Subject: single-use syringe filter

Hello,

We supply consumables to water and cell-culture laboratories. We need a single-use disc filter that goes between a syringe and a needle or vial. Technicians push up to 100 mL of buffer or culture medium through it by thumb, and particles over 0.8 µm must stay behind. The samples are watery, never solvents or strong alkali, and carry protein that must not be lost in the filter. We expect to take 2,000,000 a year, at no more than 25 euro cents each before packing.

Both connections follow ISO 80369-7. The inlet is a female Luer lock: mouth 4.270 to 4.315 mm, 6 % taper, at least 7.5 mm deep; right-hand two-start thread with 5 mm lead, 7.73 to 7.83 mm over the crests and at most 6.73 mm at the root. The outlet is a male Luer slip: tip 3.925 to 3.990 mm, 6 % taper, at least 7.5 mm long. A needle pushed on by hand must stay on at full pressure.

Working pressure is up to 7 bar, at up to 60 °C. At room temperature the housing must bear 21 bar without bursting. Some customers autoclave the filter once before use, unloaded, for 20 minutes at 121 °C. People also draw the plunger back by mistake, and that must not tear the filter.

At least 5 cm² of filter area should be open to the sample, so that it doesn't clog early. Filtrate is often scarce, so the space on the clean side, down to the outlet's tip, should be 0.15 mL at most. The whole filter must fit a blister pocket 38 mm across and 30 mm high.

Staff want to see the liquid inside. They also tell pore sizes apart by colour, and this one is green.

Regards

# The design

**What 21 bar does to a 30 mm disc**

The pressure sets the housing. At 21 bar, or 2.1 N/mm², a chamber of 14.6 mm radius is pushed apart with 2.1 × π × 14.6² = 1,400 N. At the working 7 bar it is 470 N. That is a lot for a small plastic joint, and the discs bend as well, which pries the joint open from inside.

The filter area sets the diameter. 5 cm² needs an open radius of 12.6 mm. I take 13.5 mm, which gives 5.7 cm² and suits a membrane punched at 29 mm, with 1 mm of edge left for sealing. The membrane is bought: cellulose acetate, 0.12 mm thick, 0.8 µm pores. It wets with water, holds back little protein, and in its unplasticised form bears 121 °C.

For the closure I compare a housing that screws together on a gasket with two halves welded for good. The screwed one could be opened again, which nobody needs. It adds a gasket and a tightening step to two million filters a year, and at 25 cents I won't spend money on that. The halves are welded.

The housing material must be clear, stand the autoclave and suit watery samples. Polystyrene and acrylic soften below 121 °C. Polypropylene survives but is cloudy. Polysulfone does everything, but at roughly 15 euros a kilo the filter's 5.5 g would cost 8 cents, a third of the price. Polycarbonate at about 3 euros costs 2 cents. It is polycarbonate, injection moulded.

**Green, but still a window**

Tinting the halves would spoil the view. Within 38 mm there is room for a clear housing with a weld over 3 mm wide and no other support, but the colour would then need a printing step. A green ring round the edge gives the colour and also helps to hold the halves together, so I choose that.

It can't be snapped on. Its lower lip has a radius of 15.0 mm and would have to pass a 16.0 mm flange, a stretch of 7 %, which is past the yield of polycarbonate. So the ring is injected round the welded stack, in green polycarbonate that fuses to both flanges. It is 34 mm across and 4.5 mm high, with lips 0.9 mm thick. The upper lip leaves a 28 mm window.

**The joint, from the inside out**

The radius is spent like this: 13.5 mm open, a 0.8 mm land that presses the membrane's edge, a 0.3 mm trap for spare melt, a 0.95 mm weld, 0.05 mm of play, a 0.4 mm skirt, and about 1 mm of ring. That makes 17 mm.

The inlet half's skirt goes over the outlet half's rim and centres it. A pointed ridge 0.3 mm high on the rim melts under ultrasound, and the inlet half sinks 0.25 mm until the skirt lands on a ledge. That hard stop also sets the membrane's squeeze: the land stops 0.084 mm above the seat, so the 0.12 mm membrane gives up 0.036 mm, or 30 %.

A squeeze alone is too little. I estimate that at 7 bar the two faces part by about 0.05 mm near the middle of the land, which is more than the squeeze. So a small bead on the outlet half is first melted into the membrane's pores by a hot die, which should keep the edge sealed when the faces part. A bubble-point test after loading to 7 bar has to show it.

The weld has π × (15.55² − 14.6²) = 90 mm². A straight pull of 1,400 N would put 16 MPa on it, but the prying adds much more. With the ring fused on, I estimate 36 MPa on average and 60 MPa over the inner 0.2 mm, against a yield of 62 MPa. That leaves 3 % on an estimate, and a weld is often weaker than solid plastic, so 21 bar isn't shown. This needs a burst test, and a wider weld if it fails.

**Discs that thicken toward the middle**

A disc whose edge is held down but free to tilt sees 1.27 p r²/t² in its middle. At 2.1 mm thick that is 1.27 × 2.1 × 14.6² / 2.1² = 129 MPa, twice the yield. At 2.9 mm it is 68 MPa, and the rim, which partly holds the edge, takes more off. So the inlet disc grows from 2.1 mm at its edge to 2.9 mm at the socket, and the outlet disc from 2.1 to 3.4 mm, because drainage is cut into it. I estimate 45 to 55 MPa in both at 21 bar, still to be tested.

**Carrying a membrane that can't carry itself**

Unsupported, the membrane would burst at about 1 bar. A mesh disc under it would be one more piece to buy, clean and place, so the support is moulded into the outlet half: 18 concentric grooves, 0.5 mm wide and 0.2 mm deep, with 0.2 mm crests between them. Four radial channels collect from the grooves and deepen from 0.25 mm at the outside to 1.1 mm on the axis. They open into the bore with about 1.9 mm² together, against 2.25 mm² in the bore there. The bore ends 0.5 mm below the seat, under a pad that the channels cut into quarters, so the membrane can't sag into it.

On the inlet side ten ribs stand 0.13 mm clear of the membrane. They leave paths for the sample, and catch the membrane if the plunger is drawn back. Every second rib stops at 4.2 mm radius. If all ten ran in to 2.4 mm, neighbours would be less than 0.5 mm apart near the middle.

**Two Luer ends in 30 mm**

Standing wholly on top of its disc, a socket 9.8 mm deep would make the filter 28.9 mm high and leave only 1.1 mm in the pocket. So the socket sinks through the disc, and stands only 6.9 mm above the roof's middle. The cone is 8.5 mm long. The total is 26 mm.

The syringe's cone wedges between (4.270 − 3.990)/0.06 = 4.7 mm and (4.315 − 3.925)/0.06 = 6.5 mm deep, well before the socket ends. The outlet bore is 1.95 mm at the tip, which leaves a 1 mm wall.

**Moulding and assembly**

At this volume all three polycarbonate pieces are injection moulded. The outlet half comes out of a straight pull, so its cone has no seam. The socket is formed by a taper pin, again without a seam, and the outside thread by four jaws that close inside a 14 mm circle on the roof. Both halves are gated on the flange, where the ring hides the mark.

Assembly goes upward from the outlet half, cone down. The membrane is laid on its bead, heat-sealed and checked. The inlet half is welded on until its skirt lands. The stack then goes into the ring's mould, centred by a boss on the outlet half. The tool shuts off on flat shoulders on both halves, and the closed weld keeps the melt away from the membrane.

**Check against the brief**

- Size: met, 34 mm across and 26 mm high in a pocket of 38 by 30 mm.
- Open filter area: met, 5.7 cm² against 5 cm².
- Clean-side space: met. Grooves 58, bore 38 and channels 13 mm³ make 0.11 mL, of 0.15 mL allowed.
- Luer sizes: met as drawn, with 6 % tapers and a right-hand thread. Mouth 4.29 mm and 9.8 mm deep; thread 7.8 mm over a 6.5 mm hub, two starts, 5 mm lead; tip 3.98 mm, cone 8.5 mm long. But the tip is only 0.01 mm under its upper limit, which moulding scatter can use up, so it must come down to about 3.96 mm before the mould is cut. The standard's leak and unscrewing tests are still to be done.
- Needle stays on: to be tested. At 7 bar the push on the cone's widest section is 0.7 × π/4 × 4.49² = 11 N, and the standard's pull test asks for about 23 N.
- 7 bar at 60 °C, and 21 bar at room temperature: to be tested. The margin shrinks at 60 °C, and my figures count on the ring fusing to both halves.
- Autoclaving, retention at 0.8 µm, protein loss, 100 mL without clogging, drawing back: to be tested.
- Clear view and green colour: met by the clear halves and the ring.
- 25 cents: not costed. Membrane, moulding and assembly must be priced before release. Polycarbonate, the moulded-in support, the missing gasket and a single bought piece serve it.

Some weak spots remain. On a 10 mL syringe with a 14.5 mm bore, 7 bar takes 116 N of thumb, but on a 12 mm bore only 79 N, so small syringes can pass the rating. On a much narrower one a thumb could burst the housing or shoot the needle off. The Luer socket takes any syringe, so the lid of every blister must carry a warning, not in the model yet, that names 10 mL as the smallest allowed; with the 14.5 mm bore, 21 bar would take 2.1 × π/4 × 14.5² = 347 N, more than a thumb gives. A smaller syringe still fits, so the danger remains for anyone who overlooks the lid. That stays open: I must ask the buyer whether smaller syringes can be kept away from the filter, and have no answer yet. A wet membrane blocks air at low pressure, so the user must vent first, outlet up. And the halves fill through flanges thinner than their discs, so slight sinks near the middle are likely. A mould-filling calculation must show whether they spoil the socket or the membrane's seat, and if they do, the flanges need thickening.

design.py (build123d, millimetres) builds the pieces and their assembly, and ends with product, the parts list, where each made piece names the folder of its shop programs. Its other words: joins: how the copies of a body hold; order: each copy with the way it comes from, and how far; stands: false if it is held, hung or bolted down; set: formed after fitting; yearly: how many are made in a year; spec: the ratings, loads, sizes and flows of such a product.

FILE: design.py
"""30 mm disc syringe filter: a membrane sealed between two clear, welded halves, with a ring moulded round them."""
from math import radians, tan

from build123d import *


# Every piece has its origin on the axis, in the ring's middle plane.
HEIGHT = 26
OUTLET_L = 15.8
INLET_L = HEIGHT - OUTLET_L
DRAFT = tan(radians(2))

# Membrane: cellulose acetate
MEMBRANE_D = 29  # 30 nominal; 1 mm of edge is sealed, and the rest of the rim is left to the weld
MEMBRANE_T = 0.12
OPEN_R = 13.5  # 5.7 cm2 of filter area
SEAT_Z, SEAT_R, SEAT_BLEND = -0.6, 14.6, 0.2  # its seat in the outlet half
BEAD_R, BEAD_W, BEAD_H = 13.8, 0.3, 0.2  # sealing bead on the seat; a hot die melts all of it into the pores
CLAMP_R = 14.3  # the inlet half's land reaches this far
SQUEEZE = 0.3  # and takes this share of the membrane's thickness
CLAMP_Z = SEAT_Z + (1 - SQUEEZE) * MEMBRANE_T

# Ring
RING_R = 17
RING_H = 4.5
RING_OPEN_R = 14
RING_LOWER_OPEN_R = 15
RING_EDGE, RING_INNER_EDGE = 0.6, 0.15
RING_SEAM_Z, RING_SEAM_STEP = 1.4, 0.08  # parting line; the top stands back by this step
LIP_T = 0.9
LIP_PROUD = 0.2  # above the halves' shoulders

# Flanges, inside the ring
FLANGE_R, FLANGE_BLEND = 16, 0.3
FLANGE_Z = RING_H / 2 - LIP_T
SHOULDER_Z = RING_H / 2 - LIP_PROUD

# Step joint: the inlet half's skirt goes over the outlet half's rim, and is 0.4 down on it before the weld begins
RIM_R, RIM_Z, RIM_LEAD_IN = 15.55, 0.15, 0.15
SKIRT_PLAY = 0.05
STOP_Z = -0.5  # the skirt lands here, which ends the weld and sets the membrane's squeeze
DIRECTOR_W, DIRECTOR_H = 0.6, 0.3  # energy director on the rim
WELD_Z = RIM_Z + 0.05  # its melt covers the rim up to here, and fills the lead-in
FLASH_W, FLASH_H = 0.15, 0.4  # the skirt turns the rest inward, into the trap
TRAP_Z, TRAP_BLEND = 0.55, 0.14  # flash trap; its round top keeps the notch away from the weld

# Inlet disc; both discs thicken toward the middle, to bear three times the rated pressure
EAVES_T, ROOF_T = 2.1, 2.9  # at its edge, at the hub
CEILING_BLEND = 0.7
ROOF_R = 13  # where the conical roof meets the flat shoulder
PAD_R, PAD_Z, PAD_STEP = 7, 2.8, 0.08  # round seam of the thread's insert in the mould
HUB_Z = 3.3  # where the roof meets the hub
CEILING_Z = HUB_Z - ROOF_T
RIBS, RIB_ANGLE = 10, 21  # long and short in turn
RIB_W, RIB_DRAFT = 1.5, 15
RIB_Z = SEAT_Z + 0.25  # clear of the membrane
RIB_NOSES = (2.4, 4.2)  # radii at which they end

# Inlet: female Luer lock with a full two-start thread, ISO 80369-7
TAPER = 0.06
SOCKET_D, SOCKET_LEAD_IN = 4.29, 0.25
HUB_D, HUB_BLEND = 6.5, 0.8
THREAD_D, THREAD_LEAD, THREAD_STARTS = 7.8, 5, 2
THREAD_CREST, THREAD_FLANK = 0.45, 28
THREAD_ROOT_D = HUB_D - 0.2  # inside the hub's wall
THREAD_Z, THREAD_ANGLE = 2, -35  # the ridges begin inside the roof, and rise out of it

# Outlet disc
FLOOR_T = (2.1, 3.4)  # at its edge, at the neck
BOSS_R, BOSS_DRAFT = 13.8, tan(radians(10))  # its edge stands below the shoulder, and centres it in the ring's mould

# Outlet: male Luer slip, ISO 80369-7
TIP_D, TIP_EDGE = 3.98, 0.25
CONE_L = 8.5
NECK_D, NECK_SLOPE_L, NECK_BLEND = 5, 0.5, 1.5
NECK_Z = CONE_L + NECK_SLOPE_L - OUTLET_L
BORE_D = 1.95  # 2.1 nominal, less for a 1 mm wall at the tip
BORE_DRAFT = tan(radians(0.5))
BORE_Z, BORE_BLEND = SEAT_Z - 0.5, 0.3  # it ends under a pad that carries the membrane

# Drainage under the membrane, which spans 0.5 between supports
GROOVES, GROOVE_PITCH = 18, 0.7
GROOVE_W, GROOVE_FLOOR, GROOVE_DEPTH = 0.5, 0.2, 0.2
CHANNELS, CHANNEL_FLOOR = 4, 0.4  # as wide as the grooves
CHANNEL_DEPTHS = (1.1, 0.25)  # on the axis, in the outermost groove


def ring_seat(side):
    """Outline (r, z) that a half shares with the ring, from the joint to the shoulder; side 1 is the inlet, -1 the outlet."""
    open_r = RING_OPEN_R if side == 1 else RING_LOWER_OPEN_R
    return [
        (FLANGE_R, STOP_Z),
        (FLANGE_R + DRAFT * (FLANGE_Z - side * STOP_Z), side * FLANGE_Z),
        (open_r + DRAFT * (SHOULDER_Z - FLANGE_Z), side * FLANGE_Z),
        (open_r, side * SHOULDER_Z),
    ]


def corners(sketch, *points):
    """The sketch's vertices that lie nearest to these points."""
    return [sketch.vertices().sort_by_distance((*point, 0))[0] for point in points]


def furrow(floor_w, depth):
    """Section of a groove or channel in the membrane's seat."""
    return [(-GROOVE_W / 2, SEAT_Z), (-floor_w / 2, SEAT_Z - depth), (floor_w / 2, SEAT_Z - depth), (GROOVE_W / 2, SEAT_Z)]


def thread_ridge():
    """One start of the Luer lock thread, which runs out through the socket's face."""
    root_r, crest_r = THREAD_ROOT_D / 2, THREAD_D / 2
    root_w = THREAD_CREST + 2 * (crest_r - root_r) * tan(radians(THREAD_FLANK))
    with BuildPart() as ridge:
        with BuildLine():
            path = Helix(THREAD_LEAD, INLET_L + root_w - THREAD_Z, root_r, center=(0, 0, THREAD_Z))
        with BuildSketch(Plane.XZ.shift_origin((0, 0, THREAD_Z))):
            Polygon((root_r, -root_w / 2), (crest_r, -THREAD_CREST / 2), (crest_r, THREAD_CREST / 2), (root_r, root_w / 2), align=None)
        sweep(path=path, is_frenet=True)
        split(bisect_by=Plane.XY.offset(INLET_L), keep=Keep.BOTTOM)
    return ridge.part


def outlet_bore():
    """The bore from the cone's tip to its round end."""
    end = (BORE_D / 2 - BORE_DRAFT * (OUTLET_L + BORE_Z), BORE_Z)
    with BuildPart() as bore:
        with BuildSketch(Plane.XZ) as section:
            Polygon((0, -OUTLET_L), (BORE_D / 2, -OUTLET_L), end, (0, BORE_Z), align=None)
            fillet(corners(section, end), BORE_BLEND)
        revolve()
    return bore.part


def channel():
    """One radial channel, which falls from the outermost groove into the bore."""
    with BuildPart() as cut:
        for r, depth in zip((0, OPEN_R - GROOVE_W / 2), CHANNEL_DEPTHS):
            with BuildSketch(Plane.YZ.offset(r)):
                Polygon(*furrow(CHANNEL_FLOOR, depth), align=None)
        loft(ruled=True)
    return cut.part


def make_inlet_half():
    skirt_r = RIM_R + SKIRT_PLAY
    trap_top = [(CLAMP_R, TRAP_Z), (SEAT_R, TRAP_Z)]
    hub_foot = (HUB_D / 2, HUB_Z)
    mouth = (SOCKET_D / 2, INLET_L)
    eaves = (ROOF_R, SHOULDER_Z - EAVES_T)
    with BuildPart() as half:
        # Clamping land, flash trap, skirt, flange, roof and socket
        with BuildSketch(Plane.XZ) as section:
            Polygon(
                (OPEN_R, CLAMP_Z), (CLAMP_R, CLAMP_Z), *trap_top, (SEAT_R, WELD_Z), (skirt_r, WELD_Z), (skirt_r, STOP_Z), *ring_seat(1),
                (ROOF_R, SHOULDER_Z), (PAD_R, PAD_Z - PAD_STEP), (PAD_R, PAD_Z), hub_foot, (HUB_D / 2, INLET_L), mouth,
                ((SOCKET_D - TAPER * (INLET_L - CEILING_Z)) / 2, CEILING_Z), (HUB_D / 2, CEILING_Z), eaves, align=None)
            fillet(corners(section, *trap_top), TRAP_BLEND)
            fillet(corners(section, ring_seat(1)[2]), FLANGE_BLEND)
            fillet(corners(section, hub_foot), HUB_BLEND)
            fillet(corners(section, mouth), SOCKET_LEAD_IN)
            fillet(corners(section, eaves), CEILING_BLEND)
        revolve()
        # Ribs under the roof
        with BuildSketch(Plane.XY.offset(RIB_Z)):
            for k, nose in enumerate(RIB_NOSES):
                with PolarLocations((nose + FLANGE_R) / 2, RIBS // 2, RIB_ANGLE + k * 360 / RIBS):
                    SlotOverall(FLANGE_R - nose, RIB_W)
            Circle(OPEN_R, mode=Mode.INTERSECT)
        extrude(amount=FLANGE_Z - RIB_Z, taper=-RIB_DRAFT)
        # Thread
        with PolarLocations(0, THREAD_STARTS, THREAD_ANGLE):
            add(thread_ridge())
    return half.part


def make_outlet_half(as_moulded=False):
    """As sealed and welded; as moulded, the bead and the energy director still stand."""
    tip = (TIP_D / 2, -OUTLET_L)
    edge_z, middle_z = (SEAT_Z - t for t in FLOOR_T)
    neck_foot = (NECK_D / 2 + DRAFT * (middle_z - NECK_Z), middle_z)
    boss = [(BOSS_R + BOSS_DRAFT * (edge_z + SHOULDER_Z), edge_z), (BOSS_R, -SHOULDER_Z)]
    rim_edge, seat_edge = (RIM_R, RIM_Z), (SEAT_R, SEAT_Z)
    with BuildPart() as half:
        # Cone, neck, disc, flange, rim and seat
        with BuildSketch(Plane.XZ) as section:
            Polygon(
                (0, SEAT_Z), (0, -OUTLET_L), tip, ((TIP_D + TAPER * CONE_L) / 2, CONE_L - OUTLET_L), (NECK_D / 2, NECK_Z), neck_foot,
                *boss, *reversed(ring_seat(-1)), (RIM_R, STOP_Z), rim_edge, (SEAT_R, RIM_Z), seat_edge, align=None)
            fillet(corners(section, tip), TIP_EDGE)
            fillet(corners(section, neck_foot), NECK_BLEND)
            fillet(corners(section, *boss, ring_seat(-1)[2]), FLANGE_BLEND)
            fillet(corners(section, seat_edge), SEAT_BLEND)
            if as_moulded:
                chamfer(corners(section, rim_edge), RIM_LEAD_IN)
                for r, z, w, h in ((BEAD_R, SEAT_Z, BEAD_W, BEAD_H), ((SEAT_R + RIM_R) / 2, RIM_Z, DIRECTOR_W, DIRECTOR_H)):
                    Polygon((r - w / 2, z), (r + w / 2, z), (r, z + h), align=None)
            else:
                Polygon((SEAT_R, WELD_Z - FLASH_H), (SEAT_R, RIM_Z), rim_edge, (RIM_R, WELD_Z), (SEAT_R - FLASH_W, WELD_Z), align=None)
        revolve()
        # Concentric grooves; the narrow crests between them carry the membrane
        with BuildSketch(Plane.XZ):
            with Locations(*[(OPEN_R - GROOVE_W / 2 - k * GROOVE_PITCH, 0) for k in range(GROOVES)]):
                Polygon(*furrow(GROOVE_FLOOR, GROOVE_DEPTH), align=None)
        revolve(mode=Mode.SUBTRACT)
        # Radial channels, which cross over the bore's end and open into it
        with PolarLocations(0, CHANNELS, 180 / CHANNELS):
            add(channel(), mode=Mode.SUBTRACT)
        add(outlet_bore(), mode=Mode.SUBTRACT)
    return half.part


def make_membrane():
    with BuildPart() as membrane:
        with BuildSketch(Plane.XY.offset(SEAT_Z)):
            Circle(MEMBRANE_D / 2)
        extrude(amount=MEMBRANE_T)
    return membrane.part


def make_ring():
    z = RING_H / 2
    upper, lower = ring_seat(1), ring_seat(-1)
    top = (RING_R - RING_SEAM_STEP - DRAFT * (z - RING_SEAM_Z), z)
    bottom = (RING_R - DRAFT * (z + RING_SEAM_Z), -z)
    lip_edges = [(RING_OPEN_R + DRAFT * LIP_PROUD, z), (RING_LOWER_OPEN_R + DRAFT * LIP_PROUD, -z)]
    with BuildPart() as ring:
        with BuildSketch(Plane.XZ) as section:
            Polygon(
                bottom, (RING_R, RING_SEAM_Z), (RING_R - RING_SEAM_STEP, RING_SEAM_Z), top,
                lip_edges[0], *reversed(upper), *lower[1:], lip_edges[1], align=None)
            fillet(corners(section, top, bottom), RING_EDGE)
            fillet(corners(section, *lip_edges), RING_INNER_EDGE)
            fillet(corners(section, upper[2], lower[2]), FLANGE_BLEND)
        revolve()
    return ring.part


if __name__ == "__main__":
    place = Location((0, 0, OUTLET_L))
    assembly = Compound(children=[
        place * make_outlet_half(),  # Outlet half-1
        place * make_membrane(),  # Membrane-1
        place * make_inlet_half(),  # Inlet half-1
        place * make_ring(),  # Ring-1
    ])

RATED_BAR = 7
RIM_GRIP = [RING_R, 0, OUTLET_L]

product = {
    "name": "30 mm syringe filter",
    "yearly": 2000000,
    "pieces": {
        "Outlet half": {"folder": "outlet_half", "material": "PC", "finish": "clear", "set": True},  # bead and energy director melt down after fitting
        "Membrane": {"bought": "cellulose acetate filter membrane disc 29 x 0.12, porous, 0.8 um",
                     "material": "acetate", "finish": "white plastic", "grams": 0.04},  # unplasticised di- and triacetate, which bears 121 C
        "Inlet half": {"folder": "inlet_half", "material": "PC", "finish": "clear"},
        "Ring": {"folder": "ring", "material": "PC", "finish": "#54a430 plastic"},
    },
    "joins": [
        ["Membrane-1", "Outlet half-1", "weld"],  # heat seal: only the bead melts, and it keys into the pores
        ["Inlet half-1", "Outlet half-1", "weld"],  # ultrasonic, all round the rim, down to the skirt's stop
        ["Ring-1", "Inlet half-1", "overmould"],
        ["Ring-1", "Outlet half-1", "overmould"],
    ],
    "order": [
        {"put": ["Outlet half-1"]},
        {"put": ["Membrane-1"], "from": [0, 0, 1], "travel": 10},
        {"put": ["Inlet half-1"], "from": [0, 0, 1], "travel": 10},
        {"put": ["Ring-1"], "from": [0, 0, 1], "travel": 15},
    ],
    "stands": False,  # it hangs on the syringe
    "spec": {
        "size": [2 * RING_R, 2 * RING_R, HEIGHT],
        "grams": 5.5,
        "mates": [["Inlet half-1", "luer female"], ["Inlet half-1", "luer female lock"], ["Outlet half-1", "luer male"]],  # the lock has a full thread, not lugs
        "wetted": ["Inlet half-1", "Membrane-1", "Outlet half-1"],
        "meets": ["water", "autoclave"],
        "range_c": [4, 121],  # autoclaved without pressure; in use to 60 C
        "bar": RATED_BAR,
        "loads": [{"in": "Inlet half-1", "bar": RATED_BAR}, {"in": "Outlet half-1", "bar": RATED_BAR}],
        "flows": [{"of": "water", "bar": RATED_BAR, "in": [0, 0, HEIGHT - 1], "out": [0, 0, 1]}],
        "acts": [
            {"act": "lift", "mate": "blister tray", "from": 0, "to": 30, "grip": "Ring-1", "at": RIM_GRIP,
             "by": ["weight"], "curve": [[0, 0.05], [30, 0.05]], "source": "worked"},
            {"act": "luer lock on", "mate": "luer lock syringe", "from": 0, "to": 270, "grip": "Ring-1", "at": RIM_GRIP, "hold": "syringe",
             "by": ["thread friction", "the syringe's cone wedging in the socket"],
             "curve": [[0, 2], [235, 5], [250, 40], [270, 100]], "source": "usual 80 to 120 N mm; travel worked"},
            {"act": "luer slip on", "mate": "needle hub", "from": 0, "to": 5.5, "grip": "Ring-1", "at": RIM_GRIP, "hold": "needle hub",
             "by": ["the outlet cone wedging in the hub"],
             "curve": [[0, 0], [5.1, 0.5], [5.5, 27]], "source": "usual 27 N; travel worked"},
            {"act": "syringe plunger, vent", "mate": "10 ml syringe", "from": 0, "to": 4, "hold": "syringe barrel",
             "by": ["plunger friction", "back pressure"], "curve": [[0, 0], [0.3, 6], [1, 3], [3, 3], [4, 8]], "source": "worked"},
            {"act": "syringe plunger, filter", "mate": "10 ml syringe", "from": 4, "to": 60, "hold": "syringe barrel",
             "by": ["plunger friction", "back pressure"], "curve": [[4, 8], [6, 15], [40, 25], [60, 45]], "source": "worked"},
            {"act": "luer slip off", "mate": "needle hub", "from": 5.5, "to": 0, "grip": "Ring-1", "at": RIM_GRIP, "hold": "needle hub",
             "by": ["friction on the outlet cone"], "curve": [[5.5, 25], [5.1, 0.5], [0, 0]], "source": "ISO 80369-7 pull test, 23 to 25 N; travel worked"},
            {"act": "luer lock off", "mate": "luer lock syringe", "from": 270, "to": 0, "grip": "Ring-1", "at": RIM_GRIP, "hold": "syringe",
             "by": ["thread friction", "friction in the socket"], "curve": [[270, 60], [255, 20], [235, 4], [0, 2]], "source": "worked"},
        ],
    },
}
